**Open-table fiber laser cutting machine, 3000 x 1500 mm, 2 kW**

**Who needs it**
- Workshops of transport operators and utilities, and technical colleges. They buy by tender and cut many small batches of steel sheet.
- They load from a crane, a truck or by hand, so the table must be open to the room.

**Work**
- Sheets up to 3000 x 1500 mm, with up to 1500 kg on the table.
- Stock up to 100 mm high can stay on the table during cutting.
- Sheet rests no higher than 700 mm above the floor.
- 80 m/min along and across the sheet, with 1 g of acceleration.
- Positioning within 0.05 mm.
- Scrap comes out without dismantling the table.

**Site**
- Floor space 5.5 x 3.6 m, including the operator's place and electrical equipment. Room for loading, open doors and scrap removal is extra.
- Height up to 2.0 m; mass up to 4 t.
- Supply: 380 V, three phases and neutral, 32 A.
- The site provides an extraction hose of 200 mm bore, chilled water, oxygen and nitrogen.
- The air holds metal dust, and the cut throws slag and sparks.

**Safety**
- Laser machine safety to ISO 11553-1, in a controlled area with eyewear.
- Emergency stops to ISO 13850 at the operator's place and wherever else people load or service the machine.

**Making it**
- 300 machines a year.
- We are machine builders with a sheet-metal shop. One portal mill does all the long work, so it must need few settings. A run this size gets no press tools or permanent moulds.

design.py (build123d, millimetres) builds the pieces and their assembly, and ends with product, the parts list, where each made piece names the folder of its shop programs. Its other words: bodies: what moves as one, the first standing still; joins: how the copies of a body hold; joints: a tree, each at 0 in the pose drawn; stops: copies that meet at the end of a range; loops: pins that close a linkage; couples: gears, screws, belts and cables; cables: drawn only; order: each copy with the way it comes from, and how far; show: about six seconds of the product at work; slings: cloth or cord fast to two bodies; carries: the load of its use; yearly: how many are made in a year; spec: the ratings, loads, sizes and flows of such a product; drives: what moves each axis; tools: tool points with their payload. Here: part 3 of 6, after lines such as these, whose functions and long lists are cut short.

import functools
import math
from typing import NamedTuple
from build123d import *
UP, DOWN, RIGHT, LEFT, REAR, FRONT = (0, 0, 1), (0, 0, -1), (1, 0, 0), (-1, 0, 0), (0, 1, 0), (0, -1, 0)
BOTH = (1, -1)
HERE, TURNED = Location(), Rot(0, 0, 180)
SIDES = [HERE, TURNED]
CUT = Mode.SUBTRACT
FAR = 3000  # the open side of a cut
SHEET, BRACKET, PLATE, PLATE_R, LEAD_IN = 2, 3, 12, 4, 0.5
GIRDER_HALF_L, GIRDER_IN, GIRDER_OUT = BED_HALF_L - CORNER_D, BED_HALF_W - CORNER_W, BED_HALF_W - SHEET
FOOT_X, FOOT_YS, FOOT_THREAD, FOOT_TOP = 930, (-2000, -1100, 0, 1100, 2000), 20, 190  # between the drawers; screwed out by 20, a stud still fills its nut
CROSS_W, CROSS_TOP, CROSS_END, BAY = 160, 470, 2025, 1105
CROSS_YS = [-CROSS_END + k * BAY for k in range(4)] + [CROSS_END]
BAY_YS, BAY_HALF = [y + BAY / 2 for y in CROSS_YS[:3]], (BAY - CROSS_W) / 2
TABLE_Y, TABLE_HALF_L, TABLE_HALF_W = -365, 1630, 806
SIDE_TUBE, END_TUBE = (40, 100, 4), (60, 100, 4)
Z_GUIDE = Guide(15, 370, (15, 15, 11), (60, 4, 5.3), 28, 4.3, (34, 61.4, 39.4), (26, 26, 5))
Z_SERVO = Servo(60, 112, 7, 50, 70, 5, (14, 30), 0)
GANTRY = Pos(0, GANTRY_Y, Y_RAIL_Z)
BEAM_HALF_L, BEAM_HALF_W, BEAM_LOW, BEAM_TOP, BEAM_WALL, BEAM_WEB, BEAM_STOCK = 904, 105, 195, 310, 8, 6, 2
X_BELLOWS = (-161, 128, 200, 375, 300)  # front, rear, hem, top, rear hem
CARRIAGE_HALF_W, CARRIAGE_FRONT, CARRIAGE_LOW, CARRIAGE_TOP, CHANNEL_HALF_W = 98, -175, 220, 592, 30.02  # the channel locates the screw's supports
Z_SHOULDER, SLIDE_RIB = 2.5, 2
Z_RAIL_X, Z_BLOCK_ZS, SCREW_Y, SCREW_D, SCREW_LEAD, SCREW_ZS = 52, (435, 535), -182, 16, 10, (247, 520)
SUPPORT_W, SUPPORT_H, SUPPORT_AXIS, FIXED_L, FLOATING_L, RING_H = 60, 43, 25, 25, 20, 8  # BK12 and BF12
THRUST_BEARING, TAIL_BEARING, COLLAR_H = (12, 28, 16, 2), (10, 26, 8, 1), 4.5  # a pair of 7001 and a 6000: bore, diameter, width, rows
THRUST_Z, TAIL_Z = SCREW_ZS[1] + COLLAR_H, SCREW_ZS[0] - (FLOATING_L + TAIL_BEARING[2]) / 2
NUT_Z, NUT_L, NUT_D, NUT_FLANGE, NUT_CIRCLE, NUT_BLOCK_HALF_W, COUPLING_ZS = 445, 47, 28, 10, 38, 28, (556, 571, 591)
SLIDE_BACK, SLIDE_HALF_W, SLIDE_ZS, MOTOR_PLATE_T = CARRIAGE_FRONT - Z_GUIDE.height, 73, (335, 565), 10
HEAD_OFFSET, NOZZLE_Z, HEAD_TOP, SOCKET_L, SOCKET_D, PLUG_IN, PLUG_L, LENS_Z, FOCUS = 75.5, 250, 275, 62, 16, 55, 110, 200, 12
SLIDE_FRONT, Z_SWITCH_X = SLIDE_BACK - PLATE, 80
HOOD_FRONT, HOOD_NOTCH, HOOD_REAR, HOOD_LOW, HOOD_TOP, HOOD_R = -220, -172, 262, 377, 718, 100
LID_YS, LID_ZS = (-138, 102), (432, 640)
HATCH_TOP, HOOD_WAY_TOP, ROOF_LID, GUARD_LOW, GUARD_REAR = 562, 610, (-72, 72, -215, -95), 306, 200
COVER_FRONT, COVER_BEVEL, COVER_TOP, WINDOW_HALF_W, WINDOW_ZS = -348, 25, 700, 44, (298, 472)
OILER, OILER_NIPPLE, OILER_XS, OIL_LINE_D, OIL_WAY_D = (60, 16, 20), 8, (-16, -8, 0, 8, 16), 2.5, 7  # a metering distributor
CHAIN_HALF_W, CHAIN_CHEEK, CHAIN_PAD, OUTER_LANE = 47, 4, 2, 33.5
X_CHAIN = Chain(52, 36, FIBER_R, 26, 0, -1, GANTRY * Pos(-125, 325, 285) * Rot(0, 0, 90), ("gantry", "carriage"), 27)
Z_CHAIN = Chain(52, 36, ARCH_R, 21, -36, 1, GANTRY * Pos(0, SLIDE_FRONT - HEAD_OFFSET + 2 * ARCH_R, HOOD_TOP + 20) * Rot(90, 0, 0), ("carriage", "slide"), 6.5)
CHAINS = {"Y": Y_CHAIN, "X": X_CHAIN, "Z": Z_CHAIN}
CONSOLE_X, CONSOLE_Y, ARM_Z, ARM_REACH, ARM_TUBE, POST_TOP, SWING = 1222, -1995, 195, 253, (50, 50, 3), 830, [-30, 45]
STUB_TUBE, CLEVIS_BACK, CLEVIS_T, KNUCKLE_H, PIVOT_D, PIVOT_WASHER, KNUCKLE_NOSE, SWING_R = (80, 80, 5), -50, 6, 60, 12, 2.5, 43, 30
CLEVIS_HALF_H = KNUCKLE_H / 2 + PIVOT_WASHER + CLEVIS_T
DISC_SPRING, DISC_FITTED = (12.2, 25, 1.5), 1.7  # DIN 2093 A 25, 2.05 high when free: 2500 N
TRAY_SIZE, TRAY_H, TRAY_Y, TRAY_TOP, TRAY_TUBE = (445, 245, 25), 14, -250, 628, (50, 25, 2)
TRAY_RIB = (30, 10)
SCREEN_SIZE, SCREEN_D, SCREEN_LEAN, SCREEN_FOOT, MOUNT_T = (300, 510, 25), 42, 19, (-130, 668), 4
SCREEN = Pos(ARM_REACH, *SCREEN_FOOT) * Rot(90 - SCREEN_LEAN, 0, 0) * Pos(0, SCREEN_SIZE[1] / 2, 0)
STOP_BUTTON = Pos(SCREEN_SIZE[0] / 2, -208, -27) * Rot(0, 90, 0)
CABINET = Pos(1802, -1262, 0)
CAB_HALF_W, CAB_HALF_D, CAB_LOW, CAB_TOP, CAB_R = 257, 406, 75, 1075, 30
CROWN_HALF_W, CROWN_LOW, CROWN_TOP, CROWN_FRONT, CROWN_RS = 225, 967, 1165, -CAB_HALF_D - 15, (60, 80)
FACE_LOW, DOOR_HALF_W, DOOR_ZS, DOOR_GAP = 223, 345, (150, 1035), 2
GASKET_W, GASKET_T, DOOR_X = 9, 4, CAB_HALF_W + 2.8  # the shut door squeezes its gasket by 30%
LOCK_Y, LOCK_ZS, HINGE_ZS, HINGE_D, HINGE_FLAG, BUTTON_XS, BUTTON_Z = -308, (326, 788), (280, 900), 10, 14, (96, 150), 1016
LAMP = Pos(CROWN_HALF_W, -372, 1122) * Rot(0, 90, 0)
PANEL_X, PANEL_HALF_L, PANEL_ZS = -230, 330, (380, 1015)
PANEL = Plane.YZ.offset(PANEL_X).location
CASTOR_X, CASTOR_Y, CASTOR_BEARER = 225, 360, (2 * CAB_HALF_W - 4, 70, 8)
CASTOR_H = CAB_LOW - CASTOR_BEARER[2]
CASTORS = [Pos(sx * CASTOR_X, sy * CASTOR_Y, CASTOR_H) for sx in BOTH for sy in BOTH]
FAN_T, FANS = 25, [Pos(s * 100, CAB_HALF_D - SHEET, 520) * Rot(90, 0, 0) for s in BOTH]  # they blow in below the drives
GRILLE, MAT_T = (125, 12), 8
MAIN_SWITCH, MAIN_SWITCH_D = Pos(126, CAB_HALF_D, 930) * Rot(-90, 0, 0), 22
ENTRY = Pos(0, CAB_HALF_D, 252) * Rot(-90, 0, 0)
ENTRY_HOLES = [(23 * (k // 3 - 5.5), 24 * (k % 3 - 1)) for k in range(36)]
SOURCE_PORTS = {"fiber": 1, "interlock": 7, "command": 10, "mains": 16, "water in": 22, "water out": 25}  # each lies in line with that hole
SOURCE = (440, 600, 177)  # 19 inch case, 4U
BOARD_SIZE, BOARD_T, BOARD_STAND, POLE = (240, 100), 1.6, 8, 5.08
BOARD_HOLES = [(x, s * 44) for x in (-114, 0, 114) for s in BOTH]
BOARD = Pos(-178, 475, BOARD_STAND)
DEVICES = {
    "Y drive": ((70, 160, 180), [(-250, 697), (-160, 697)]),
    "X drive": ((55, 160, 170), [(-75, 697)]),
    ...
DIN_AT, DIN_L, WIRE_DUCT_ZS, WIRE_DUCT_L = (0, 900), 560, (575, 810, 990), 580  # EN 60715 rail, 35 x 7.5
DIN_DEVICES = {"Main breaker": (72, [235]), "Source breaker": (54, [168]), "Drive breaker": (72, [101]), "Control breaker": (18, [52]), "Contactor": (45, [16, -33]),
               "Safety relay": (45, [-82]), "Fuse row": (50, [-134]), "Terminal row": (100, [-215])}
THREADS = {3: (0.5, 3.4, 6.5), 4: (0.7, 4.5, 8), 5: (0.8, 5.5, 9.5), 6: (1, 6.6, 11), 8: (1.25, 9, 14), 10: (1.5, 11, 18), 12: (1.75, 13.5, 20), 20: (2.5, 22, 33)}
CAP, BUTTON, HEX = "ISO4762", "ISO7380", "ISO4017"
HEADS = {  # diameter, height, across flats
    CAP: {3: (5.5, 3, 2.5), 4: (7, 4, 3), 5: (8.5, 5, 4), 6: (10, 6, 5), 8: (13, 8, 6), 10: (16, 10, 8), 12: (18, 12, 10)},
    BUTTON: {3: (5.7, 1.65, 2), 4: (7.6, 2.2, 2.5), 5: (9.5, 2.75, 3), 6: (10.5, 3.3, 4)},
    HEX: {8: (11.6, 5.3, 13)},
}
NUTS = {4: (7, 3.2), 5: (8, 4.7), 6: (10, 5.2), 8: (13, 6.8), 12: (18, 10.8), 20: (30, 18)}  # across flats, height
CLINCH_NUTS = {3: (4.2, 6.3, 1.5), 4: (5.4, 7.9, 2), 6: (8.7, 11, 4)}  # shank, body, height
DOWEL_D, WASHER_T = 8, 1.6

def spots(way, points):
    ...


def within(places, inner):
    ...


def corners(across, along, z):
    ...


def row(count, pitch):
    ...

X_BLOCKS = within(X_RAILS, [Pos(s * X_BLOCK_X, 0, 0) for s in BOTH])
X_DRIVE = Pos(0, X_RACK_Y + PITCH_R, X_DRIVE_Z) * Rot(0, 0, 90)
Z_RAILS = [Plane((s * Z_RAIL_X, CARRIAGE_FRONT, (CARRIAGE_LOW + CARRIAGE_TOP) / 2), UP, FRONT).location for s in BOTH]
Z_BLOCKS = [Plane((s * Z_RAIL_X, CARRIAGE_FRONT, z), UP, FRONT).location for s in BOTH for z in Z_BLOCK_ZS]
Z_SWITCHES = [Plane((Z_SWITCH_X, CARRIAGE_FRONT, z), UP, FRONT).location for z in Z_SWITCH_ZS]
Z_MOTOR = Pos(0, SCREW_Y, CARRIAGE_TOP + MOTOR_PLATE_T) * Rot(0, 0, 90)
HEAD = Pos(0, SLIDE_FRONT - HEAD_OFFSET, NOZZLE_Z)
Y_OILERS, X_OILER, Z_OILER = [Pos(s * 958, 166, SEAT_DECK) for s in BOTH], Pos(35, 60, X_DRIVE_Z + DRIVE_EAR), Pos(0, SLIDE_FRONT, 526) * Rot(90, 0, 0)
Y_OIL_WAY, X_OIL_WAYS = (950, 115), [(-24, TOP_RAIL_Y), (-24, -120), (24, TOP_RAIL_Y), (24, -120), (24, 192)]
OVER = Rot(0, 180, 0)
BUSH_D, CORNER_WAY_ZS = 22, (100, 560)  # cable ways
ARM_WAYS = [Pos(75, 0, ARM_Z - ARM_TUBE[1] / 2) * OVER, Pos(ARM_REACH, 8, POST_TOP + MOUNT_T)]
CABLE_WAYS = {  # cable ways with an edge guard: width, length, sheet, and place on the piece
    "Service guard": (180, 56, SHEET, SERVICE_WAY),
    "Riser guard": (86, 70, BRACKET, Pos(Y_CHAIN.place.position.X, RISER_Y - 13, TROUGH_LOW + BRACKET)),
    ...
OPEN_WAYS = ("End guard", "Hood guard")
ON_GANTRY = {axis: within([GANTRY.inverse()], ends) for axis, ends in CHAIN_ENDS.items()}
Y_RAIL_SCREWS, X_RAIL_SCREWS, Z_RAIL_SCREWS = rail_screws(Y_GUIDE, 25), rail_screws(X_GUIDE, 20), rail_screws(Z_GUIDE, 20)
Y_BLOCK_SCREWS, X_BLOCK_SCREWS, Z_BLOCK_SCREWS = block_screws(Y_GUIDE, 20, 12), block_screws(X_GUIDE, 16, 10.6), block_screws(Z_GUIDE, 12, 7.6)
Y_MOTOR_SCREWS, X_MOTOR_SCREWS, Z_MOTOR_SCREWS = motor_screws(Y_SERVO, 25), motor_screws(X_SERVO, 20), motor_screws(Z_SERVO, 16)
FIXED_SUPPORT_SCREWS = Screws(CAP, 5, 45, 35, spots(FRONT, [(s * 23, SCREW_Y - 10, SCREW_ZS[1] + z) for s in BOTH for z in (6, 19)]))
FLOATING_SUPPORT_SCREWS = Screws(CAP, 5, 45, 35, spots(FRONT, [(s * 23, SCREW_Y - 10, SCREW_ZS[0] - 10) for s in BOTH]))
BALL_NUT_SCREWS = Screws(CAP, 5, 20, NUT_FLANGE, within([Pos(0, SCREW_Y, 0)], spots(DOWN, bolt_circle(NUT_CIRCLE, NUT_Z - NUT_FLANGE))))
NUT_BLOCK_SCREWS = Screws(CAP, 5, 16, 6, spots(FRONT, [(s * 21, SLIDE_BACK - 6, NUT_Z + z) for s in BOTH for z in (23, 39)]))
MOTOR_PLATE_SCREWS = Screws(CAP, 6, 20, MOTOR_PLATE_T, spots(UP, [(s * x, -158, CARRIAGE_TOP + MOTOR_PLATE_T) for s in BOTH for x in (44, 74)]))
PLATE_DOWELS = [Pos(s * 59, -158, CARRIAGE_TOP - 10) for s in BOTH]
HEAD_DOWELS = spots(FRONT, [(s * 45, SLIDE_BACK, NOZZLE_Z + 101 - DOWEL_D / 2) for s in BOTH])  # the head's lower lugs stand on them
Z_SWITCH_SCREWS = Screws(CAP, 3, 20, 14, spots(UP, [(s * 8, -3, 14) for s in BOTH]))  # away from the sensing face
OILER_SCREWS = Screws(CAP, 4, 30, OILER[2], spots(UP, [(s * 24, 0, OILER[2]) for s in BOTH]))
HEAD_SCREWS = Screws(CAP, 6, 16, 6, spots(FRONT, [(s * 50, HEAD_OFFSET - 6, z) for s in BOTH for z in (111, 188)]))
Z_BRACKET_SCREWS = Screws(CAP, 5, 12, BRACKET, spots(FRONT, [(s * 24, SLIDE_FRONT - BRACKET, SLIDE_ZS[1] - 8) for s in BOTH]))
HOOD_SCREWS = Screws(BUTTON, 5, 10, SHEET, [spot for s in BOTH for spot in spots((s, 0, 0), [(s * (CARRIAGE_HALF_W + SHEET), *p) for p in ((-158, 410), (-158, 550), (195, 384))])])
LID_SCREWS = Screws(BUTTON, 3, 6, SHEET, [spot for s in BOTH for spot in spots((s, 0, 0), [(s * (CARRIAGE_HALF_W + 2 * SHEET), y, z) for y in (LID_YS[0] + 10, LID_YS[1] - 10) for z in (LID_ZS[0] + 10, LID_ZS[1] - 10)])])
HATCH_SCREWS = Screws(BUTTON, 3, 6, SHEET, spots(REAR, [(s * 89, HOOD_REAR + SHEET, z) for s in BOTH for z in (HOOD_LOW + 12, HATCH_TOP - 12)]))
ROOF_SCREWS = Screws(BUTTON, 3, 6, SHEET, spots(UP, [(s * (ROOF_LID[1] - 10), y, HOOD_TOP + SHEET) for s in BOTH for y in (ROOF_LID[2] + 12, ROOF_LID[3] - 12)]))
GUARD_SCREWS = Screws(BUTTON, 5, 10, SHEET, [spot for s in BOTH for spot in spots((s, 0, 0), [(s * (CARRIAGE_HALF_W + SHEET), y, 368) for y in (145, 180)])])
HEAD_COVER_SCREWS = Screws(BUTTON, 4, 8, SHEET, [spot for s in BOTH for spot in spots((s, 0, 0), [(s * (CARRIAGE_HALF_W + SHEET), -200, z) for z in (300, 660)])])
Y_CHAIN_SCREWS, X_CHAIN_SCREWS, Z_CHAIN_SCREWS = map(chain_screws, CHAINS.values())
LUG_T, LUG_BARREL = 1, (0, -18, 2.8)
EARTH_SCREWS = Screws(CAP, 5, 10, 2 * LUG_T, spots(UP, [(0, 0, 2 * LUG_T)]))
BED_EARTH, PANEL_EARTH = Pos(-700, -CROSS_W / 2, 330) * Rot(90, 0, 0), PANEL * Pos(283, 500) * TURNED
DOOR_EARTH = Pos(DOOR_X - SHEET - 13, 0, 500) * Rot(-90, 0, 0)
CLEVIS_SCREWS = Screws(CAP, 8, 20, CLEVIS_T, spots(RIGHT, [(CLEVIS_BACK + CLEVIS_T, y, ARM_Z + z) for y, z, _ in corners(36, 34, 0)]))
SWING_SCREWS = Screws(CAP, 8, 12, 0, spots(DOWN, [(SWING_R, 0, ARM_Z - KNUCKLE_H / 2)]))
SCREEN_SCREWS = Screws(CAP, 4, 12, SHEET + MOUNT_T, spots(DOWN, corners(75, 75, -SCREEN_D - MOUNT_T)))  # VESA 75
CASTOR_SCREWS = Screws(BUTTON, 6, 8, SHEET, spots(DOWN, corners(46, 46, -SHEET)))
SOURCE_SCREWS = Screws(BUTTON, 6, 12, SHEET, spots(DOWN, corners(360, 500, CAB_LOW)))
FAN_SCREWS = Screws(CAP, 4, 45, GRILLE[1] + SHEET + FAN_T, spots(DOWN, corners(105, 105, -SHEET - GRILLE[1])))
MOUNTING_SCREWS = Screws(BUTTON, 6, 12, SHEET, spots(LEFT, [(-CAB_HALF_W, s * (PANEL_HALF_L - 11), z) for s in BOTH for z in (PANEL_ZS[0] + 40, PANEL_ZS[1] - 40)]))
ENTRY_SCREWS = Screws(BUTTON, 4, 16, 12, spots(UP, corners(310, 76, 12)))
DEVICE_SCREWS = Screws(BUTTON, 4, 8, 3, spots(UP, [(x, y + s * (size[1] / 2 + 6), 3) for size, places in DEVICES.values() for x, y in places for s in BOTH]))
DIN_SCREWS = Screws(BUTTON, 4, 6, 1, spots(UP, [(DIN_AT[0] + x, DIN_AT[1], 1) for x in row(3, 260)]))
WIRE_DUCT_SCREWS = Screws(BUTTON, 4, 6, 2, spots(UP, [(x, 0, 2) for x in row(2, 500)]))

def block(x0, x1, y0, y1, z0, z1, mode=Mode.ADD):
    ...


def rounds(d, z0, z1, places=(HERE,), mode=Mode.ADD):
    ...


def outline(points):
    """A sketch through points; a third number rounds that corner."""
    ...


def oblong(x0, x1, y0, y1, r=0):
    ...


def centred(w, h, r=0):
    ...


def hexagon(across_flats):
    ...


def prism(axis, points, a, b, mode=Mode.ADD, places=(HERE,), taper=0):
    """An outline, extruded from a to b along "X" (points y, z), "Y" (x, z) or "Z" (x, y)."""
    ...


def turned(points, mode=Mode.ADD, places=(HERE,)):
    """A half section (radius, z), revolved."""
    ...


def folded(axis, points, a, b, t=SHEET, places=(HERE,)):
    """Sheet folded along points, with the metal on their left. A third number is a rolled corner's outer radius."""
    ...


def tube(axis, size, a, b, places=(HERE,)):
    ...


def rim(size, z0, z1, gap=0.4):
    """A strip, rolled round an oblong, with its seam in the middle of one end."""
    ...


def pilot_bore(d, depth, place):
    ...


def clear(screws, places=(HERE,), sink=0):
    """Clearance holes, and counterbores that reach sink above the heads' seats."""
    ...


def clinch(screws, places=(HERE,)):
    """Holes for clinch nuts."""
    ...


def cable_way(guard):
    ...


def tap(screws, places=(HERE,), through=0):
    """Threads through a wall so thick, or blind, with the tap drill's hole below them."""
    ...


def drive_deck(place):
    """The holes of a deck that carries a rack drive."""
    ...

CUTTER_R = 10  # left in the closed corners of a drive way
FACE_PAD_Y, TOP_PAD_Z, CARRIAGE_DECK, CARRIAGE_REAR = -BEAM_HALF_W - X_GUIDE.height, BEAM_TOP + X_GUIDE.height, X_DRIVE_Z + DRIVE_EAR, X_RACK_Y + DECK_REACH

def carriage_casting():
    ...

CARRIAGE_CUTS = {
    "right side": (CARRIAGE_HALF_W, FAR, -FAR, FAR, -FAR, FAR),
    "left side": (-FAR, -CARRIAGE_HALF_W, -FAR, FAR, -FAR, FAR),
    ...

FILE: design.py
def make_carriage():
    with BuildPart() as part:
        add(carriage_casting())
        for name, cut in CARRIAGE_CUTS.items():
            prism("Z", oblong(*cut[:4], CUTTER_R + 0.5 if name == "drive way" else 0), *cut[4:], CUT)
        drive_deck(X_DRIVE)
        clear(X_BLOCK_SCREWS, X_BLOCKS, sink=60)
        tap(Z_RAIL_SCREWS, Z_RAILS)
        tap(FIXED_SUPPORT_SCREWS, through=20)
        tap(FLOATING_SUPPORT_SCREWS)
        tap(MOTOR_PLATE_SCREWS)
        rounds(DOWEL_D, -2, 10, PLATE_DOWELS, CUT)
        tap(OILER_SCREWS, [X_OILER])
        rounds(OIL_WAY_D, TOP_PAD_Z - 10, CARRIAGE_DECK + 10, [Pos(*p) for p in X_OIL_WAYS], CUT)
        tap(Z_SWITCH_SCREWS, Z_SWITCHES)
        tap(HOOD_SCREWS)
        tap(GUARD_SCREWS)
    return part.part


def make_pinion_guard():
    x, top = CARRIAGE_HALF_W + SHEET, HOOD_LOW - 2
    with BuildPart() as part:
        folded("Y", [(-x, top), (-x, GUARD_LOW), (x, GUARD_LOW), (x, top)], X_BELLOWS[1] + 2, GUARD_REAR - 5)
        folded("X", [(BEAM_HALF_W + 5, GUARD_LOW), (GUARD_REAR, GUARD_LOW), (GUARD_REAR, GUARD_LOW + 47)], 5 - x, x - 5)
        clear(GUARD_SCREWS)
    return part.part


def make_motor_plate():
    with BuildPart() as part:
        prism("Z", oblong(-86, 86, SCREW_Y - 32, SCREW_Y + 36, PLATE_R), CARRIAGE_TOP, CARRIAGE_TOP + MOTOR_PLATE_T)
        pilot_bore(Z_SERVO.pilot, MOTOR_PLATE_T, Z_MOTOR)
        tap(Z_MOTOR_SCREWS, [Z_MOTOR], MOTOR_PLATE_T)
        clear(MOTOR_PLATE_SCREWS)
        rounds(DOWEL_D, 10, 10 + MOTOR_PLATE_T, PLATE_DOWELS, CUT)
    return part.part


def make_ball_screw():
    (low, top), r = SCREW_ZS, SCREW_D / 2
    with BuildPart() as part:
        turned([(0, low - 15), (4.5, low - 15), (5.005, low - 14.5), (5.005, low + 1), (r, low + 1), (r, top), (5.995, top), (5.995, top + FIXED_L), (6, top + FIXED_L),
                (6, top + 36), (5, top + 36), (5, top + 49.5), (4.5, top + 50), (0, top + 50)])
    return part.part


def make_ball_nut():
    with BuildPart() as part:
        turned([(0, NUT_Z - NUT_FLANGE), (24, NUT_Z - NUT_FLANGE), (24, NUT_Z), (NUT_D / 2 - 0.02, NUT_Z), (NUT_D / 2 - 0.02, NUT_Z + NUT_L - 1), (NUT_D / 2 - 1, NUT_Z + NUT_L), (0, NUT_Z + NUT_L)])
        block(-FAR, FAR, -20, 20, 0, FAR, Mode.INTERSECT)
        rounds(SCREW_D + 0.1, 0, FAR, mode=CUT)
        clear(BALL_NUT_SCREWS, [Pos(0, -SCREW_Y, 0)])
    return part.part


def support(z0, z1, seat, screws):
    with BuildPart() as part:
        block(-SUPPORT_W / 2, SUPPORT_W / 2, SUPPORT_AXIS - screws.grip, SUPPORT_AXIS, z0, z1)
        block(-17, 17, SUPPORT_AXIS - SUPPORT_H, 0, z0, z1)
        rounds(*seat, mode=CUT)
        rounds(seat[0] - 5.5, z0, z1, mode=CUT)
        clear(screws, [Pos(0, -SCREW_Y, 0)])
    return part.part


def make_fixed_support():
    return support(SCREW_ZS[1], SCREW_ZS[1] + FIXED_L, (THRUST_BEARING[1], THRUST_Z, THRUST_Z + THRUST_BEARING[2]), FIXED_SUPPORT_SCREWS)


def make_floating_support():
    return support(SCREW_ZS[0] - FLOATING_L, SCREW_ZS[0], (TAIL_BEARING[1], TAIL_Z - 1, TAIL_Z + TAIL_BEARING[2] + 1), FLOATING_SUPPORT_SCREWS)


def bearing_ring(size, outer):
    """The inner ring carries the balls."""
    bore, d, w, rows = size
    track, ball = (bore + d) / 4, 0.15 * (d - bore)
    with BuildPart() as part:
        turned(oblong(track + 0.6 * ball, d / 2, 0, w) if outer else oblong(bore / 2, track - 0.6 * ball, 0, w))
        with Locations(*[(0, 0, w / 2 + z) for z in row(rows, w / rows)]):
            Torus(track, ball + 0.04 * outer, mode=CUT if outer else Mode.ADD)
    return part.part


def make_thrust_inner_ring():
    return bearing_ring(THRUST_BEARING, outer=False)


def make_thrust_outer_ring():
    return bearing_ring(THRUST_BEARING, outer=True)


def make_tail_inner_ring():
    return bearing_ring(TAIL_BEARING, outer=False)


def make_tail_outer_ring():
    return bearing_ring(TAIL_BEARING, outer=True)


def make_bearing_collar():
    return washer(THRUST_BEARING[0], SCREW_D, COLLAR_H)


def make_bearing_nut():
    return ring_nut(12, 19, SCREW_ZS[1] + FIXED_L, SCREW_ZS[1] + FIXED_L + 10)


def make_stop_ring():
    return washer(SCREW_D + 1, 26, RING_H)


def make_clamp_coupling():
    """Two slit hubs, and between them a metal bellows that takes up 0.15 of offset."""
    low, step, top = COUPLING_ZS
    with BuildPart() as part:
        rounds(30, low, top)
        turned(oblong(11, 16, -1, 1), CUT, [Pos(0, 0, (low + top) / 2 + z) for z in row(4, 3.2)])
        rounds(10, low, top, mode=CUT)
        rounds(Z_SERVO.shaft[0], step, top, mode=CUT)
        rounds(20, low + 11.5, top - 11.5, mode=CUT)
        for z in (low, top - 11):
            block(0, 15, -0.5, 0.5, z, z + 11, CUT)
    return part.part


def make_nut_block():
    with BuildPart() as part:
        block(-NUT_BLOCK_HALF_W, NUT_BLOCK_HALF_W, SLIDE_BACK, SCREW_Y + 20, NUT_Z, NUT_Z + NUT_L - 1)
        pilot_bore(NUT_D, NUT_L, Pos(0, SCREW_Y, NUT_Z) * OVER)
        tap(BALL_NUT_SCREWS)
        tap(NUT_BLOCK_SCREWS)
    return part.part


SLIDE_CUTS = {  # they leave a rib, against which the nut block and the right guide blocks lie
    "left of the rib": (-FAR, NUT_BLOCK_HALF_W, SLIDE_BACK, FAR, -FAR, FAR),
    "right of the rib": (Z_RAIL_X - Z_GUIDE.block[0] / 2, FAR, SLIDE_BACK, FAR, -FAR, FAR),
}


def make_z_slide():
    with BuildPart() as part:
        prism("Y", oblong(-SLIDE_HALF_W, SLIDE_HALF_W, *SLIDE_ZS, PLATE_R), SLIDE_FRONT, SLIDE_BACK + SLIDE_RIB)
        for cut in SLIDE_CUTS.values():
            block(*cut, CUT)
        clear(Z_BLOCK_SCREWS, Z_BLOCKS, sink=PLATE)
        clear(NUT_BLOCK_SCREWS, sink=PLATE)
        tap(HEAD_SCREWS, [HEAD], PLATE)
        tap(Z_BRACKET_SCREWS, through=PLATE)
        tap(OILER_SCREWS, [Z_OILER], PLATE)
        rounds(DOWEL_D, 0, PLATE, HEAD_DOWELS, CUT)
        rounds(OIL_WAY_D, 0, PLATE, spots(FRONT, [(s * Z_RAIL_X, SLIDE_BACK, sum(Z_BLOCK_ZS) / 2) for s in BOTH]), CUT)
    return part.part


def make_z_switch():
    with BuildPart() as part:
        prism("Z", centred(28, 16, 2), 0, Z_SWITCH_SCREWS.grip)
        clear(Z_SWITCH_SCREWS)
    return part.part


def make_z_chain_bracket():
    link = ON_GANTRY["Z"][1].position
    y = link.Y + Z_CHAIN.height / 2 + CHAIN_PAD + BRACKET
    with BuildPart() as part:
        folded("X", [(SLIDE_FRONT, SLIDE_ZS[1] - 28), (SLIDE_FRONT, SLIDE_ZS[1] + 40), (y, SLIDE_ZS[1] + 112), (y, link.Z - 10)], -42, 42, BRACKET)
        clear(Z_BRACKET_SCREWS)
        clear(Z_CHAIN_SCREWS, ON_GANTRY["Z"][1:])
    return part.part


def make_chain_angle():
    """Holds a chain's end on the hood; drawn from the end link that it carries."""
    z = -Z_CHAIN.height / 2 - CHAIN_PAD
    with BuildPart() as part:
        folded("X", [(Z_CHAIN.pitch - 10, z), (HOOD_TOP - ON_GANTRY["Z"][0].position.Z, z), (HOOD_TOP - ON_GANTRY["Z"][0].position.Z, z - 30)], -CHAIN_HALF_W, CHAIN_HALF_W, BRACKET)
        clear(Z_CHAIN_SCREWS)
    return part.part


def make_chain_shelf():
    link = ON_GANTRY["X"][1].position
    x, z = -CARRIAGE_HALF_W - SHEET, link.Z - X_CHAIN.height / 2 - CHAIN_PAD
    with BuildPart() as part:
        folded("Y", [(x, z - 60), (x, z), (link.X + 10, z)], HOOD_REAR - 70, link.Y + CHAIN_HALF_W, BRACKET)
        clear(X_CHAIN_SCREWS, ON_GANTRY["X"][1:])
    return part.part


def hood_side(side):
    x = (side * CARRIAGE_HALF_W, side * (CARRIAGE_HALF_W + SHEET))
    with BuildPart() as part:
        prism("X", [(HOOD_FRONT, CARRIAGE_LOW), (HOOD_NOTCH, CARRIAGE_LOW), (HOOD_NOTCH, HOOD_LOW), (HOOD_REAR, HOOD_LOW), (HOOD_REAR, HOOD_TOP, HOOD_R), (HOOD_FRONT, HOOD_TOP, 2 * SHEET)], *x)
        prism("X", oblong(LID_YS[0] + 20, LID_YS[1] - 20, LID_ZS[0] + 20, LID_ZS[1] - 20, 10), *x, CUT)  # service window
        clear(HOOD_SCREWS)
        clear(HEAD_COVER_SCREWS)
        clinch(LID_SCREWS)
    return part.part


def make_right_hood_side():
    return hood_side(1)


def make_left_hood_side():
    return hood_side(-1)


def make_hood_top():
    y = ON_GANTRY["Z"][0].position.Y
    with BuildPart() as part:
        folded("X", [(HOOD_REAR, HOOD_LOW), (HOOD_REAR, HOOD_TOP, HOOD_R), (HOOD_FRONT, HOOD_TOP), (HOOD_FRONT, COVER_TOP + 1)], -CARRIAGE_HALF_W, CARRIAGE_HALF_W)
        prism("Z", oblong(-50, 50, y - 22, y + 20, 2), HOOD_TOP - SHEET, HOOD_TOP, CUT)
        cable_way("Hood guard")
        block(-80, 80, HOOD_REAR - SHEET, HOOD_REAR, 0, HATCH_TOP, CUT)  # the X motor comes out here
        prism("Z", oblong(-50, 50, ROOF_LID[2] + 4, ROOF_LID[3] - 8, 5), HOOD_TOP - SHEET, HOOD_TOP, CUT)  # and the Z motor here
        clinch(ROOF_SCREWS)
        clinch(HATCH_SCREWS)
    return part.part


def make_hood_hatch():
    with BuildPart() as part:
        prism("Y", oblong(-CARRIAGE_HALF_W, CARRIAGE_HALF_W, HOOD_LOW, HATCH_TOP, 6), HOOD_REAR, HOOD_REAR + SHEET)
        clear(HATCH_SCREWS)
    return part.part


def make_roof_lid():
    with BuildPart() as part:
        prism("Z", oblong(*ROOF_LID, 6), HOOD_TOP, HOOD_TOP + SHEET)
        clear(ROOF_SCREWS)
    return part.part


def make_hood_lid():
    with BuildPart() as part:
        prism("X", oblong(*LID_YS, *LID_ZS, 15), CARRIAGE_HALF_W + SHEET, CARRIAGE_HALF_W + 2 * SHEET)
        clear(LID_SCREWS)
    return part.part


def head_cover_plan(rear):
    x, r = CARRIAGE_HALF_W, 2 * SHEET
    return [(-x, rear), (-x, COVER_FRONT + COVER_BEVEL, r), (COVER_BEVEL - x, COVER_FRONT, r), (x - COVER_BEVEL, COVER_FRONT, r), (x, COVER_FRONT + COVER_BEVEL, r), (x, rear)]


def make_head_cover():
    with BuildPart() as part:
        folded("Z", head_cover_plan(CARRIAGE_FRONT - 2), CARRIAGE_LOW, COVER_TOP - SHEET)
        prism("Y", oblong(-WINDOW_HALF_W, WINDOW_HALF_W, *WINDOW_ZS, 8), COVER_FRONT, COVER_FRONT + SHEET, CUT)
        prism("Y", [(-48, CARRIAGE_LOW), (48, CARRIAGE_LOW), (28, CARRIAGE_LOW + 48, 12), (-28, CARRIAGE_LOW + 48, 12)], COVER_FRONT, COVER_FRONT + SHEET, CUT)  # shows the nozzle
        clinch(HEAD_COVER_SCREWS)
    return part.part


def make_head_cover_lid():
    with BuildPart() as part:
        prism("Z", head_cover_plan(HOOD_FRONT), COVER_TOP - SHEET, COVER_TOP)
        block(-52, 52, ON_GANTRY["Z"][1].position.Y - 24, 0, 0, FAR, CUT)
    return part.part


def make_window():
    with BuildPart() as part:
        prism("Y", oblong(-WINDOW_HALF_W - 12, WINDOW_HALF_W + 12, WINDOW_ZS[0] - 12, WINDOW_ZS[1] + 12, 8), COVER_FRONT + SHEET, COVER_FRONT + SHEET + 3)
    return part.part


# The cutting head. Its origin is the nozzle's tip.
# It is the version with its fiber socket on top, as a plug at the side has no room in the head cover

def head_plan(front):
    return [(-38, 50), (-38, front + 12), (-20, front), (20, front), (38, front + 12), (38, 50)]


HEAD_KNOBS = spots(FRONT, [(s * 13, -38, 148) for s in BOTH])
COVER_SCREWS = spots(FRONT, [(s * 31, y, z) for s in BOTH for y, z in ((-24, 148), (-30, 183), (-30, 242))])
HEAD_PORTS = [(-30, 18), (-30, 38), (30, 38), (0, 38)]  # water in, water out, gas, signal
HEAD_PORT_Z = 272
ELBOW_D, ELBOW_REACH, ELBOW_ZS = 10, 30, ((120, 134), (100, 86))  # on the fiber's plug, water in and out: root, mouth
ELBOWS = Rot(0, 0, 30) * Pos(-ELBOW_REACH, 0, 0)

def make_head_body():
    with BuildPart() as part:
        turned([(0, 13), (13, 13), (13, 18), (20, 18), (20, 26), (18, 26), (23, 48), (31, 48), (31, 58), (29, 58), (29, 94), (0, 94)])  # ceramic, lock ring, sensor cone
        prism("Z", head_plan(-38), 94, 250)
        loft([Pos(0, 0, z) * outline(head_plan(front)).face() for z, front in ((165, -38), (178, -45), (250, -45))], ruled=True)
        prism("Z", head_plan(-40), 104, 126)  # window drawer
        block(-38, 38, 50, HEAD_OFFSET, 98, 235)
        for spot in HEAD_SCREWS.spots[:2]:
            prism("Y", oblong(-60, 60, spot.position.Z - 10, spot.position.Z + 10, 8), HEAD_OFFSET - 12, HEAD_OFFSET)
        clear(HEAD_SCREWS, sink=6)
        rounds(12, 0, 16, spots(FRONT, [(s * 29, -30, 115) for s in BOTH]))  # thumb screws
        rounds(7, 0, 11, COVER_SCREWS)
        prism("Z", hexagon(3), 9, 11, CUT, COVER_SCREWS)
        for z in (130, 164):  # seams between the front covers
            prism("Z", [(-40, -25), *[(x, y + 0.5) for x, y in head_plan(-38)[1:-1]], (40, -25), (40, -40), (-40, -40)], z, z + 0.6, CUT)
        prism("Y", oblong(-2, 2, 97.5, 100.5, 1), -38.6, -38, places=[Pos(x, 0) for x in row(4, 9)])  # status lamps
        prism("X", oblong(-20, 44, 168, 246, 3), 38, 38.8)  # side cover
        rounds(4, 0, 1.6, within([Pos(38, 12, 207) * Rot(0, 90, 0)], spots(UP, corners(68, 54, 0))))
        turned([(0, 13), (4, 13), (14, 94), (14, LENS_Z - FOCUS), (20, LENS_Z - FOCUS), (20, LENS_Z + 20 + FOCUS), (14, LENS_Z + 20 + FOCUS), (14, 250), (0, 250)], CUT)  # beam path
    return part.part


def make_head_collar():
    with BuildPart() as part:
        prism("Z", head_plan(-39), 82, 94)
        rounds(58, 82, 94, mode=CUT)
        rounds(5, -2, 0, spots(RIGHT, [(38, y, 88) for y in (-12, 4, 20)]) + spots(DOWN, [(x, y, 82) for x, y, _ in corners(62, 44, 0)]), CUT)  # sunk screws
    return part.part


def make_head_top():
    with BuildPart() as part:
        prism("Z", head_plan(-45), 250, 258)
        prism("Z", centred(44, 44, 2), 258, HEAD_TOP)
        rounds(11, 258, HEAD_PORT_Z, [Pos(*port) for port in HEAD_PORTS])
        rounds(SOCKET_D, 250, HEAD_TOP, mode=CUT)  # beam path
    return part.part


def make_head_socket():
    """A QBH bayonet socket, with its locking ring."""
    r = SOCKET_D / 2
    with BuildPart() as part:
        turned([(r, 0), (15, 0), (15, 16), (20, 16), (20, 24), (23, 24), (23, 48), (19, 52), (12, 52), (12, SOCKET_L), (r + LEAD_IN, SOCKET_L), (r, SOCKET_L - LEAD_IN)])
        prism("Z", oblong(22.4, 24, -0.7, 0.7), 26, 46, CUT, [Rot(0, 0, a) for a in range(0, 360, 15)])  # grip
        turned(oblong(r, r + 0.5, 44, 48), CUT)  # the bayonet's groove
    return part.part


def make_fiber_plug():
    """The QBH plug on the end of the source's fiber: ferrule, collar, water-cooled body and strain relief."""
    r, top = SOCKET_D / 2 - 0.02, SOCKET_L + PLUG_L
    with BuildPart() as part:
        turned([(0, SOCKET_L - PLUG_IN), (r - 1, SOCKET_L - PLUG_IN), (r, SOCKET_L - PLUG_IN + 3), (r, 44.5), (r + 0.45, 47.9), (r, 47.9), (r, SOCKET_L), (12, SOCKET_L), (12, top - 40), (6, top - 25), (5, top), (0, top)])
        for root, mouth in ELBOW_ZS:
            rounds(ELBOW_D - 2, 0, ELBOW_REACH, [ELBOWS * Pos(0, 0, root) * Rot(0, 90, 0)])
            rounds(ELBOW_D, root + math.copysign(ELBOW_D / 2, root - mouth), mouth, [ELBOWS])
    return part.part


def make_head_knob():
    with BuildPart() as part:
        turned([(0, 0), (9, 0), (8, 6), (2, 6), (2, 3), (0, 3)])
    return part.part


def make_nozzle():
    with BuildPart() as part:
        turned([(0.75, 0), (2.5, 0), (14, 10), (14, 13), (4, 13)])
    return part.part


def make_lens_cell():
    with BuildPart() as part:
        turned([(0, LENS_Z + 6), (14, LENS_Z + 8), (14, LENS_Z), (19.97, LENS_Z), (19.97, LENS_Z + 20), (14, LENS_Z + 20), (14, LENS_Z + 12), (0, LENS_Z + 14)])
    return part.part


# The console

def make_arm_stub():
    with BuildPart() as part:
        tube("X", STUB_TUBE, GIRDER_OUT - CONSOLE_X, CLEVIS_BACK - PLATE, [Pos(0, 0, ARM_Z - 1)])
    return part.part


def make_stub_plate():
    with BuildPart() as part:
        prism("X", centred(*STUB_TUBE[:2], 10), CLEVIS_BACK - PLATE, CLEVIS_BACK, places=[Pos(0, 0, ARM_Z - 1)])
        tap(CLEVIS_SCREWS, through=PLATE)
    return part.part


def make_clevis():
    low, top = ARM_Z - CLEVIS_HALF_H, ARM_Z + CLEVIS_HALF_H
    with BuildPart() as part:
        folded("Y", [(32, top), (CLEVIS_BACK, top), (CLEVIS_BACK, low), (KNUCKLE_NOSE, low)], -35, 35, CLEVIS_T)
        rounds(PIVOT_D + 0.2, low, top, mode=CUT)
        clear(CLEVIS_SCREWS)
        with BuildSketch(Plane.XY.offset(low)):  # a screw's head runs in this slot, and stops the swing
            SlotArc(Edge.make_circle(SWING_R, start_angle=SWING[0], end_angle=SWING[1]), HEADS[CAP][SWING_SCREWS.d][0] + 0.8)
        extrude(amount=CLEVIS_T, mode=CUT)
    return part.part


def make_knuckle():
    half = ARM_TUBE[0] / 2
    with BuildPart() as part:
        block(-half, KNUCKLE_NOSE, -half, half, ARM_Z - KNUCKLE_H / 2, ARM_Z + KNUCKLE_H / 2)
        rounds(PIVOT_D + 0.1, 0, FAR, mode=CUT)
        tap(SWING_SCREWS)
    return part.part


def make_pivot_washer():
    return washer(13, 24, PIVOT_WASHER)


def make_pivot_spring():
    bore, d, t = DISC_SPRING
    with BuildPart() as part:
        turned([(d / 2, 0), (d / 2, t), (bore / 2, DISC_FITTED), (bore / 2, DISC_FITTED - t)])
    return part.part


def make_pivot_nut():
    with BuildPart() as part:
        add(make_nut(PIVOT_D))
        turned([(6, 10.8), (8.45, 10.8), (7.2, 14.4), (6, 14.4)])
    return part.part


def make_arm_tube():
    with BuildPart() as part:
        tube("X", ARM_TUBE, KNUCKLE_NOSE, ARM_REACH + ARM_TUBE[0], [Pos(0, 0, ARM_Z)])
        split(bisect_by=Plane((ARM_REACH, 0, ARM_Z), z_dir=(-1, 0, -1)))
        rounds(BUSH_D, -ARM_TUBE[2], 0, ARM_WAYS[:1], CUT)
    return part.part


def make_post():
    with BuildPart() as part:
        tube("Z", ARM_TUBE, ARM_Z - ARM_TUBE[0], POST_TOP, [Pos(ARM_REACH, 0, 0)])
        split(bisect_by=Plane((ARM_REACH, 0, ARM_Z), z_dir=(1, 0, 1)))
    return part.part


def make_tray_bearer():
    with BuildPart() as part:
        tube("Y", TRAY_TUBE, TRAY_Y - 100, -ARM_TUBE[0] / 2, [Pos(ARM_REACH, 0, TRAY_TOP - SHEET - TRAY_TUBE[1] / 2)])
    return part.part


def make_tray_skin():
    w, h, r = TRAY_SIZE
    with BuildPart() as part:
        prism("Z", centred(w - 2 * SHEET, h - 2 * SHEET, r - SHEET), -SHEET, 0)
    return part.part


def make_tray_rib():
    w, t = TRAY_RIB
    with BuildPart() as part:
        block(TRAY_TUBE[0] / 2, TRAY_SIZE[0] / 2 - 5, -w / 2, w / 2, -SHEET - t, -SHEET)
    return part.part


def make_tray_rim():
    with BuildPart() as part:
        rim(TRAY_SIZE, -TRAY_H, 0, TRAY_TUBE[0])
    return part.part


def make_screen_mount():
    top = (SCREEN * Pos(0, 55, -SCREEN_D)).position
    heel = top.Y - (top.Z - POST_TOP) * math.tan(math.radians(SCREEN_LEAN))
    with BuildPart() as part:
        folded("X", [(top.Y, top.Z), (heel, POST_TOP), (32, POST_TOP)], ARM_REACH - 52, ARM_REACH + 52, MOUNT_T)
        clear(SCREEN_SCREWS, [SCREEN])
        rounds(BUSH_D, -MOUNT_T, 0, ARM_WAYS[1:], CUT)
    return part.part


def make_screen_back():
    w, h, r = SCREEN_SIZE
    with BuildPart() as part:
        prism("Z", centred(w - 2 * SHEET, h - 2 * SHEET, r - SHEET), -SCREEN_D, SHEET - SCREEN_D)
        clear(SCREEN_SCREWS)
        cable_way("Screen guard")
    return part.part


def make_screen_rim():
    with BuildPart() as part:
        rim(SCREEN_SIZE, -SCREEN_D, -3)
        rounds(16.2, -SHEET, 0, [STOP_BUTTON], CUT)
    return part.part


def make_screen():
    w, h, r = SCREEN_SIZE
    with BuildPart() as part:
        prism("Z", centred(w, h, r), -2.7, 0)
        prism("Z", centred(w - 20, h - 20, r), -12, -2.7)
        prism("Z", centred(120, 160, 8), SHEET - SCREEN_D, -12)
        tap(SCREEN_SCREWS, through=10)
    return part.part


def make_stop_button():
    with BuildPart() as part:
        turned([(0, -32), (7, -32), (7, -12), (8, -12), (8, 0), (11, 0), (11, 8), (7, 8), (7, 14), (20, 14), (20, 22, 3), (12, 28, 8), (0, 29)])
    return part.part


def make_panel_nut():
    return ring_nut(16, 19, -SHEET - 4, -SHEET)


# The cabinet

def make_cabinet_shell():
    x = CAB_HALF_W
    with BuildPart() as part:
        folded("Y", [(55 - x, CAB_TOP), (-x, CAB_TOP, CAB_R), (-x, CAB_LOW, CAB_R), (x, CAB_LOW, CAB_R), (x, CAB_TOP, CAB_R), (x - 55, CAB_TOP)], -CAB_HALF_D, CAB_HALF_D)
        prism("X", oblong(-DOOR_HALF_W, DOOR_HALF_W, *DOOR_ZS, 3), 0, x, CUT)
        clear(MOUNTING_SCREWS)
        clear(SOURCE_SCREWS)
    return part.part


def make_castor_bearer():  # sets the castors out under the shell's round corners
    with BuildPart() as part:
        prism("Z", centred(*CASTOR_BEARER[:2], PLATE_R), CASTOR_H, CAB_LOW, places=[Pos(0, CASTOR_Y)])
        tap(CASTOR_SCREWS, CASTORS, CASTOR_BEARER[2])
    return part.part


def cabinet_end(y0, y1):
    prism("Y", oblong(SHEET - CAB_HALF_W, CAB_HALF_W - SHEET, CAB_LOW + SHEET, CAB_TOP - SHEET, CAB_R - SHEET), y0, y1)


def make_cabinet_front():
    with BuildPart() as part:
        cabinet_end(-CAB_HALF_D, SHEET - CAB_HALF_D)
        prism("Y", oblong(BUTTON_XS[0] - 30, BUTTON_XS[1] + 30, BUTTON_Z - 30, BUTTON_Z + 30, 15), -FAR, 0, CUT)  # room for the buttons
    return part.part


def make_cabinet_back():
    with BuildPart() as part:
        cabinet_end(CAB_HALF_D - SHEET, CAB_HALF_D)
        prism("Z", centred(90, 7, 3), -SHEET, 0, CUT, within(FANS, [Pos(0, y) for y in row(9, 11)]))
        prism("Z", centred(284, 80, 5), -SHEET, 0, CUT, [ENTRY])
        rounds(MAIN_SWITCH_D + 0.5, -SHEET, 0, [MAIN_SWITCH], CUT)
        clear(FAN_SCREWS, FANS)
        clinch(ENTRY_SCREWS, [ENTRY])
    return part.part


def make_crown():
    with BuildPart() as part:
        folded("X", [(CAB_HALF_D, CAB_TOP), (CAB_HALF_D, CROWN_TOP, CROWN_RS[1]), (CROWN_FRONT, CROWN_TOP, CROWN_RS[0]), (CROWN_FRONT, CROWN_LOW)], -CROWN_HALF_W, CROWN_HALF_W)
        rounds(16.2, -SHEET, 0, BUTTONS, CUT)
    return part.part


def make_crown_cheek():
    front, rear, top = CROWN_FRONT + SHEET, CAB_HALF_D - SHEET, CROWN_TOP - SHEET
    with BuildPart() as part:
        prism("X", [(front, CROWN_LOW), (-CAB_HALF_D, CROWN_LOW), (-CAB_HALF_D, CAB_TOP), (rear, CAB_TOP), (rear, top, CROWN_RS[1] - SHEET), (front, top, CROWN_RS[0] - SHEET)], CROWN_HALF_W - SHEET, CROWN_HALF_W)
        prism("X", oblong(-300, 340, CAB_TOP + 8, CAB_TOP + 18, 4), 0, FAR, CUT)  # air slot
    return part.part


def make_lamp_cheek():
    with BuildPart() as part:
        add(make_crown_cheek())
        rounds(16.2, -SHEET, 0, [LAMP], CUT)
    return part.part


def face_plan(inset):
    x, r = CROWN_HALF_W - inset, CAB_R - inset
    return [(-x, CROWN_LOW - 2), (-x, FACE_LOW + inset, r), (x, FACE_LOW + inset, r), (x, CROWN_LOW - 2)]


def make_face_skin():
    with BuildPart() as part:
        prism("Y", face_plan(SHEET), CROWN_FRONT, CROWN_FRONT + SHEET)
    return part.part


def make_face_rim():
    with BuildPart() as part:
        folded("Y", face_plan(0), CROWN_FRONT, -CAB_HALF_D)
    return part.part


BUTTONS = spots(FRONT, [(x, CROWN_FRONT, BUTTON_Z) for x in BUTTON_XS])
LOCKS = [Plane((DOOR_X, LOCK_Y, z), FRONT, RIGHT).location for z in LOCK_ZS]
HINGES = [Pos(DOOR_X + HINGE_D / 2 + 1, DOOR_HALF_W - DOOR_GAP / 2, z) for z in HINGE_ZS]


def barrel_shape(d, flats, z0, z1, places=(HERE,), mode=Mode.ADD):
    with BuildPart(mode=Mode.PRIVATE) as feature:
        rounds(d, z0, z1)
        block(-d, d, -flats / 2, flats / 2, z0, z1, Mode.INTERSECT)
    add([place * feature.part for place in places], mode=mode)


def make_door():
    low, top = DOOR_ZS[0] + DOOR_GAP, DOOR_ZS[1] - DOOR_GAP
    with BuildPart() as part:
        block(DOOR_X - SHEET, DOOR_X, DOOR_GAP - DOOR_HALF_W, DOOR_HALF_W - DOOR_GAP, low, top)
        fillet(part.edges().filter_by(Axis.X), 2)
        barrel_shape(19.2, 16.2, -SHEET, 0, LOCKS, CUT)
    return part.part


def make_door_stiffener():
    x = DOOR_X - SHEET
    with BuildPart() as part:
        folded("Z", [(x, -25), (x, 0), (x - 20, 0)], DOOR_ZS[0] + 30, DOOR_ZS[1] - 30)
        rounds(THREADS[EARTH_SCREWS.d][1], -SHEET, 0, [DOOR_EARTH], CUT)
    return part.part


def door_frame(outer, inner, x0, x1):
    """A frame whose edges lie so far outside the door's opening."""
    with BuildPart() as part:
        for grow, mode in ((outer, Mode.ADD), (inner, CUT)):
            prism("X", oblong(-DOOR_HALF_W - grow, DOOR_HALF_W + grow, DOOR_ZS[0] - grow, min(DOOR_ZS[1] + grow, CAB_TOP - CAB_R), 3), x0, x1, mode)
    return part.part


def make_door_stop():
    return door_frame(20, -GASKET_W - 3, CAB_HALF_W - 2 * SHEET, CAB_HALF_W - SHEET)


def make_door_gasket():
    return door_frame(-3, -GASKET_W - 3, CAB_HALF_W - SHEET, CAB_HALF_W - SHEET + GASKET_T)


def make_hinge_pin():
    with BuildPart() as part:
        turned([(0, -30), (HINGE_D / 2, -25), (HINGE_D / 2, 0), (2.95, 0), (2.95, 18), (0, 18)])
        block(CAB_HALF_W - HINGES[0].position.X, -2, 2, HINGE_FLAG, -25, -1)
    return part.part


def make_hinge_socket():
    with BuildPart() as part:
        turned([(0, 30), (HINGE_D / 2, 25), (HINGE_D / 2, 0), (0, 0)])
        block(-HINGE_D / 2 - 1, -2, -HINGE_FLAG, -2, 1, 25)
        rounds(6, 0, 20, mode=CUT)
    return part.part


def make_lock_barrel():
    with BuildPart() as part:
        barrel_shape(19, 16, -12, 0)
        turned([(0, 0), (11.5, 0), (10, 2.5), (0, 2.5)])
        rounds(13, -12, 2.5, mode=CUT)
    return part.part


def make_lock_nut():
    return ring_nut(19, 22, -SHEET - 3, -SHEET)


def make_lock_plug():
    with BuildPart() as part:
        rounds(12.9, -12, 2.5)
        block(-4, 4, -4, 4, -14, -12)
        block(-4, 4, -1, 1, -6, 2.5, CUT)  # keyway
    return part.part


def make_lock_cam():
    with BuildPart() as part:
        prism("Y", [(-8, -14), (18, -14), (24, -8.8), (35, -8.8), (35, -6.8), (23, -6.8), (17, -12), (-8, -12)], -8, 8)
        block(-4, 4, -4, 4, -14, -12, CUT)
    return part.part


def make_push_button():
    with BuildPart() as part:
        turned([(0, -30), (7, -30), (7, -10), (8, -10), (8, 0), (12, 0), (11, 4), (8, 4), (8, 6), (0, 6)])
    return part.part


LAMP_STEM = [Pos(0, 0, 66) * Rot(0, -90, 0)]
LAMP_D, LAMP_TIER, LAMP_BODY = 40, 38, 78


def make_lamp_base():
    with BuildPart() as part:
        turned([(0, -12), (8, -12), (8, 0), (26, 0), (26, 18), (12, 32), (10, 66), (0, 66)])
        turned([(0, -14), (14, -14, 8), (14, 22), (LAMP_D / 2, 30), (LAMP_D / 2, LAMP_BODY), (0, LAMP_BODY)], places=LAMP_STEM)
    return part.part


def make_lamp_tier():
    with BuildPart() as part:
        turned([(0, 0), (LAMP_D / 2, 0), (LAMP_D / 2, LAMP_TIER, 2), (0, LAMP_TIER)])
    return part.part


def make_castor():
    with BuildPart() as part:
        prism("Z", centred(60, 60, 5), -SHEET, 0)
        rounds(40, -12, -SHEET)
        for s in BOTH:
            prism("X", [(-15, -12), (15, -12), (30, 18 - CASTOR_H, 5), (12, 18 - CASTOR_H, 5)], s * 13, s * 15)
        block(-15, 15, -15, 15, -14, -12)
        prism("X", [(10, -12), (46, -14), (46, -17), (10, -14)], -10, 10)  # brake pedal
        rounds(8, -15, 15, [CASTOR_AXLE])
        clear(CASTOR_SCREWS)
    return part.part


CASTOR_AXLE = Pos(0, 20, 25 - CASTOR_H) * Rot(0, 90, 0)


def make_castor_wheel():
    with BuildPart() as part:
        turned([(4.05, -12.5), (25, -12.5, 4), (25, 12.5, 4), (4.05, 12.5)])
    return part.part


def make_mounting_panel():
    wall, y = SHEET - CAB_HALF_W, PANEL_HALF_L
    with BuildPart() as part:
        folded("Z", [(wall + SHEET, -y), (wall + SHEET, 25 - y), (PANEL_X, 25 - y), (PANEL_X, y - 25), (wall + SHEET, y - 25), (wall + SHEET, y)], *PANEL_ZS)
        clinch(DEVICE_SCREWS, [PANEL])
        clinch(DIN_SCREWS, [PANEL])
        clinch(MOUNTING_SCREWS)
        rounds(THREADS[EARTH_SCREWS.d][1], -SHEET, 0, [PANEL_EARTH], CUT)
        clinch(WIRE_DUCT_SCREWS, [PANEL * Pos(0, z) for z in WIRE_DUCT_ZS])
        rounds(4.2, -SHEET - BOARD_STAND, 0, [PANEL * BOARD * Pos(*p) for p in BOARD_HOLES], CUT)
    return part.part


def make_device(name):
    """A unit on the panel: a case with two ears, and plugs on its face."""
    w, h, depth = DEVICES[name][0]
    with BuildPart() as part:
        prism("Z", centred(w, h + 24, 3), 0, DEVICE_SCREWS.grip)
        prism("Z", centred(w, h, 3), 0, depth - 10)
        prism("Z", centred(14, h / 5), 0, depth, places=[Pos(0, y) for y in row(3, h / 3)])
        rounds(THREADS[4][1], 0, DEVICE_SCREWS.grip, [Pos(0, y) for y in row(2, h + 12)], CUT)
    return part.part


def make_din_rail():
    half = [(13.5, 0), (13.5, 6.5), (17.5, 6.5), (17.5, 7.5), (12.5, 7.5), (12.5, 1)]
    with BuildPart() as part:
        prism("X", half + [(-y, z) for y, z in half[::-1]], -DIN_L / 2, DIN_L / 2, places=[Pos(*DIN_AT)])
        clear(DIN_SCREWS)
    return part.part


def make_din_device(name):
    half = [(17.6, 7.5), (17.6, 6.4), (17, 6.4), (17.6, 4), (42, 4), (42, 50), (22, 50), (22, 74)]
    with BuildPart() as part:
        prism("X", half + [(-y, z) for y, z in half[::-1]], -DIN_DEVICES[name][0] / 2, DIN_DEVICES[name][0] / 2)
    return part.part


def make_wire_duct():
    with BuildPart() as part:
        block(-WIRE_DUCT_L / 2, WIRE_DUCT_L / 2, -18, 18, 0, 50)
        block(-FAR, FAR, -16, 16, 2, FAR, CUT)
        prism("Y", oblong(-5, 5, 12, 50), -20, 20, CUT, [Pos(x, 0, 0) for x in row(23, 25)])
        clear(WIRE_DUCT_SCREWS)
    return part.part


def make_terminal_board():
    with BuildPart() as part:
        prism("Z", centred(*BOARD_SIZE), 0, BOARD_T)
        rounds(3.2, 0, BOARD_T, [Pos(*p) for p in BOARD_HOLES], CUT)
    return part.part


def make_standoff():
    return washer(3, 4.2, SHEET + BOARD_STAND)


def make_earth_washer():
    return washer(5.3, 10, LUG_T)


def make_earth_lug():
    _, end, r = LUG_BARREL
    with BuildPart() as part:
        add(make_earth_washer())
        block(-2.5, 2.5, -12, -4, 0, LUG_T)
        turned(oblong(2, r - 0.1, 0, 8), places=spots(REAR, [(0, end, r)]))
    return part.part


def make_laser_source():
    w, d, h = SOURCE
    low = CAB_LOW + SHEET + 15
    with BuildPart() as part:
        prism("Z", centred(w, d, 6), low, low + h)
        rounds(30, -SHEET - 15, -SHEET, SOURCE_SCREWS.spots)
        rounds(20, 0, 15, spots(FRONT, [source_port(name)[0] for name in SOURCE_PORTS]))
        tap(SOURCE_SCREWS, through=14)
    return part.part


def make_fan():
    with BuildPart() as part:
        prism("Z", centred(120, 120, 6), 0, FAN_T)
        rounds(114, 0, FAN_T, mode=CUT)
        rounds(44, 0, 23)
        prism("Z", centred(116, 5), 0, 3, places=[Rot(0, 0, 45), Rot(0, 0, -45)])
        prism("X", [(-11, 6), (-9, 6), (11, 22), (9, 22)], 18, 54, places=[Rot(0, 0, k * 72) for k in range(5)])
        clear(FAN_SCREWS)
    return part.part


def mat_plan(play=0):
    a, b = 58 + play, 36 + play
    return [(a, -b), (a, b), (b, a), (-b, a), (-a, b), (-a, -b), (-b, -a), (b, -a)]


def make_filter_grille():
    side, t = GRILLE
    with BuildPart() as part:
        prism("Z", centred(side, side, 6), -SHEET - t, -SHEET)
        prism("Z", mat_plan(0.2), -SHEET - MAT_T, -SHEET, CUT)
        prism("Z", centred(90, 7, 3), -FAR, 0, CUT, [Pos(0, y) for y in row(9, 11)])
        clear(FAN_SCREWS)
    return part.part


def make_filter_mat():
    with BuildPart() as part:
        prism("Z", mat_plan(), -SHEET - MAT_T, -SHEET)
    return part.part


def make_vent_mat():
    with BuildPart() as part:
        block(-MAT_T / 2, MAT_T / 2, -310, 350, CAB_TOP + 1, CAB_TOP + 31)
    return part.part


def make_main_switch():
    with BuildPart() as part:
        prism("Z", centred(54, 70, 3), -SHEET - 66, -SHEET)
        rounds(MAIN_SWITCH_D, -SHEET, 9)
    return part.part


def make_main_switch_knob():
    with BuildPart() as part:
        prism("Z", centred(65, 65, 6), 0, 12)
        rounds(48, 12, 20)
        prism("Z", centred(14, 56, 5), 12, 36)
        rounds(MAIN_SWITCH_D, 0, 10, mode=CUT)
    return part.part


def make_cable_entry():
    with BuildPart() as part:
        prism("Z", centred(330, 100, 8), 0, ENTRY_SCREWS.grip)
        for hole, d in ENTRY_SIZES.items():
            rounds(d + 0.2, 0, ENTRY_SCREWS.grip, [Pos(*ENTRY_HOLES[hole])], CUT)
        clear(ENTRY_SCREWS)
    return part.part


# Standard parts

def make_screw(screws):
    return screw(screws.kind, screws.d, screws.length)


@functools.cache
def screw(kind, d, length):
    head, height, socket = HEADS[kind][d]
    crown = [(head / 2, 0.9 * height), (head / 2 - 0.1 * height, height)] if kind != BUTTON else [(head / 2, 0.15 * height), (0.4 * head, 0.62 * height), (0.62 * socket, height)]
    with BuildPart() as part:
        turned([(0, -length), (d / 2 - 0.5, -length), (d / 2, 0.5 - length), (d / 2, 0), (head / 2, 0), *crown, (0, height)])
        if kind == HEX:
            prism("Z", hexagon(socket), 0, height)
        else:
            prism("Z", hexagon(socket), 0.45 * height, height, CUT)
    return part.part


def ring_nut(d, across_flats, z0, z1):
    with BuildPart() as part:
        prism("Z", hexagon(across_flats), z0, z1)
        rounds(d, z0, z1, mode=CUT)
    return part.part


def make_nut(d):
    return ring_nut(d, NUTS[d][0], 0, NUTS[d][1])


def make_clinch_nut(d):
    shank, body, height = CLINCH_NUTS[d]
    with BuildPart() as part:
        turned([(d / 2, -0.9), (shank / 2, -0.9), (shank / 2, 0), (body / 2, 0), (body / 2, height), (d / 2, height)])
    return part.part


def washer(bore, d, t):
    with BuildPart() as part:
        turned(oblong(bore / 2, d / 2, 0, t))
    return part.part


def dowel(d, length):
    r = d / 2 + 0.005  # m6
    with BuildPart() as part:
        turned([(0, 0), (r - 0.8, 0), (r, 0.8), (r, length - 0.8), (r - 0.8, length), (0, length)])
    return part.part


def make_rack_dowel():
    return dowel(DOWEL_D, 30)


def make_beam_dowel():
    return dowel(DOWEL_D, 20)


# The pieces: what each is, the link that carries each copy, and where the copies stand

STEEL, COIL, ALLOY, CAST = "mild steel S235", "steel DC01", "aluminium 6061-T6", "aluminium A356"
ORANGE, PALE, MIST, GREY, SLATE, DARK, BLACK = (f"#{tint} paint" for tint in ("f08014", "dfe0e1", "b9babb", "8a8b8d", "68696b", "3a3b3d", "17181a"))
ANODISED, BLACKENED, AS_ROLLED, ZINC, NAVY = "anodised aluminium", "blackened steel", "black steel, as rolled", "zinc steel", "#34456b paint"


class Piece(NamedTuple):
    entry: dict
    places: list
    bodies: tuple  # they share the copies evenly, in turn


def made(material, finish, places, *bodies):
    return Piece({"material": material, "finish": finish}, places, bodies or ("bed",))


def bought(name, material, finish, grams, places, *bodies, threads=()):
    entry = {"bought": name, "material": material, "finish": finish, "grams": grams}
    return Piece(entry | ({"threads": threads} if threads else {}), places, bodies or ("bed",))


def standard(name, places, *bodies):
    return Piece({"bought": name}, places, bodies or ("bed",))


def screwed(screws, places, *bodies):
    return standard(f"{screws.kind} M{screws.d}x{screws.length}", within(places, screws.spots), *bodies)


def point(place, x=0, y=0, z=0):
    return [round(c, 3) for c in (place * Pos(x, y, z)).position]


def heading(place, way=UP):
    return [round(c, 6) + 0 for c in (place * Pos(*way)).position - place.position]


def thread(male, d, pitch, z0, z1, place=HERE):
    return [{"male": male, "d": d, "pitch": pitch, "from": point(place, z=z0), "to": point(place, z=z1)}]


def tapped(screws, depth, place=HERE):
    return [thread(False, screws.d, THREADS[screws.d][0], -screws.grip, -screws.grip - depth, place * spot)[0] for spot in screws.spots]


def at(places, x=0, y=0, z=0):
    return within(places, [Pos(x, y, z)])


def along(ys, places=(HERE,)):
    return within([Pos(0, y, 0) for y in ys], places)


def aboard(places=(HERE,)):
    return within([GANTRY], places)


def housed(places=(HERE,)):
    return within([CABINET], places)


def behind(screws, places, sheet=0):
    """Where the nuts of a set of screws stand."""
    return within(at(within(places, screws.spots), z=-screws.grip - sheet), [OVER])


def bush(wall, places, *bodies):
    return bought(f"rubber grommet for a {BUSH_D} hole in {wall} mm", "rubber EPDM", "black rubber", 2, places, *bodies)


def guard(name, places, *bodies):
    w, h, t, place = CABLE_WAYS[name]
    length = (w + h) * (1 if name in OPEN_WAYS else 2)
    return bought(f"grommet strip for {t} mm sheet, {length} long", "rubber EPDM", "black rubber", round(length / 45), within(places, [place]), *bodies)


def chain_name(chain):
    return f"energy chain {chain.height - 8} x 78, pitch {chain.pitch}, R {chain.radius}, 1 kg a metre"


def link_bodies(axis):
    return [f"{axis.lower()} link {k}" for k in range(2, CHAINS[axis].links)]


SIDE_X = TABLE_HALF_W - SIDE_TUBE[0] / 2
FEET = within(SIDES, [Pos(FOOT_X, y, 0) for y in FOOT_YS])
BAYS, SHIELDED = along(BAY_YS), at(along(CROSS_YS[1:3]), z=CROSS_TOP)
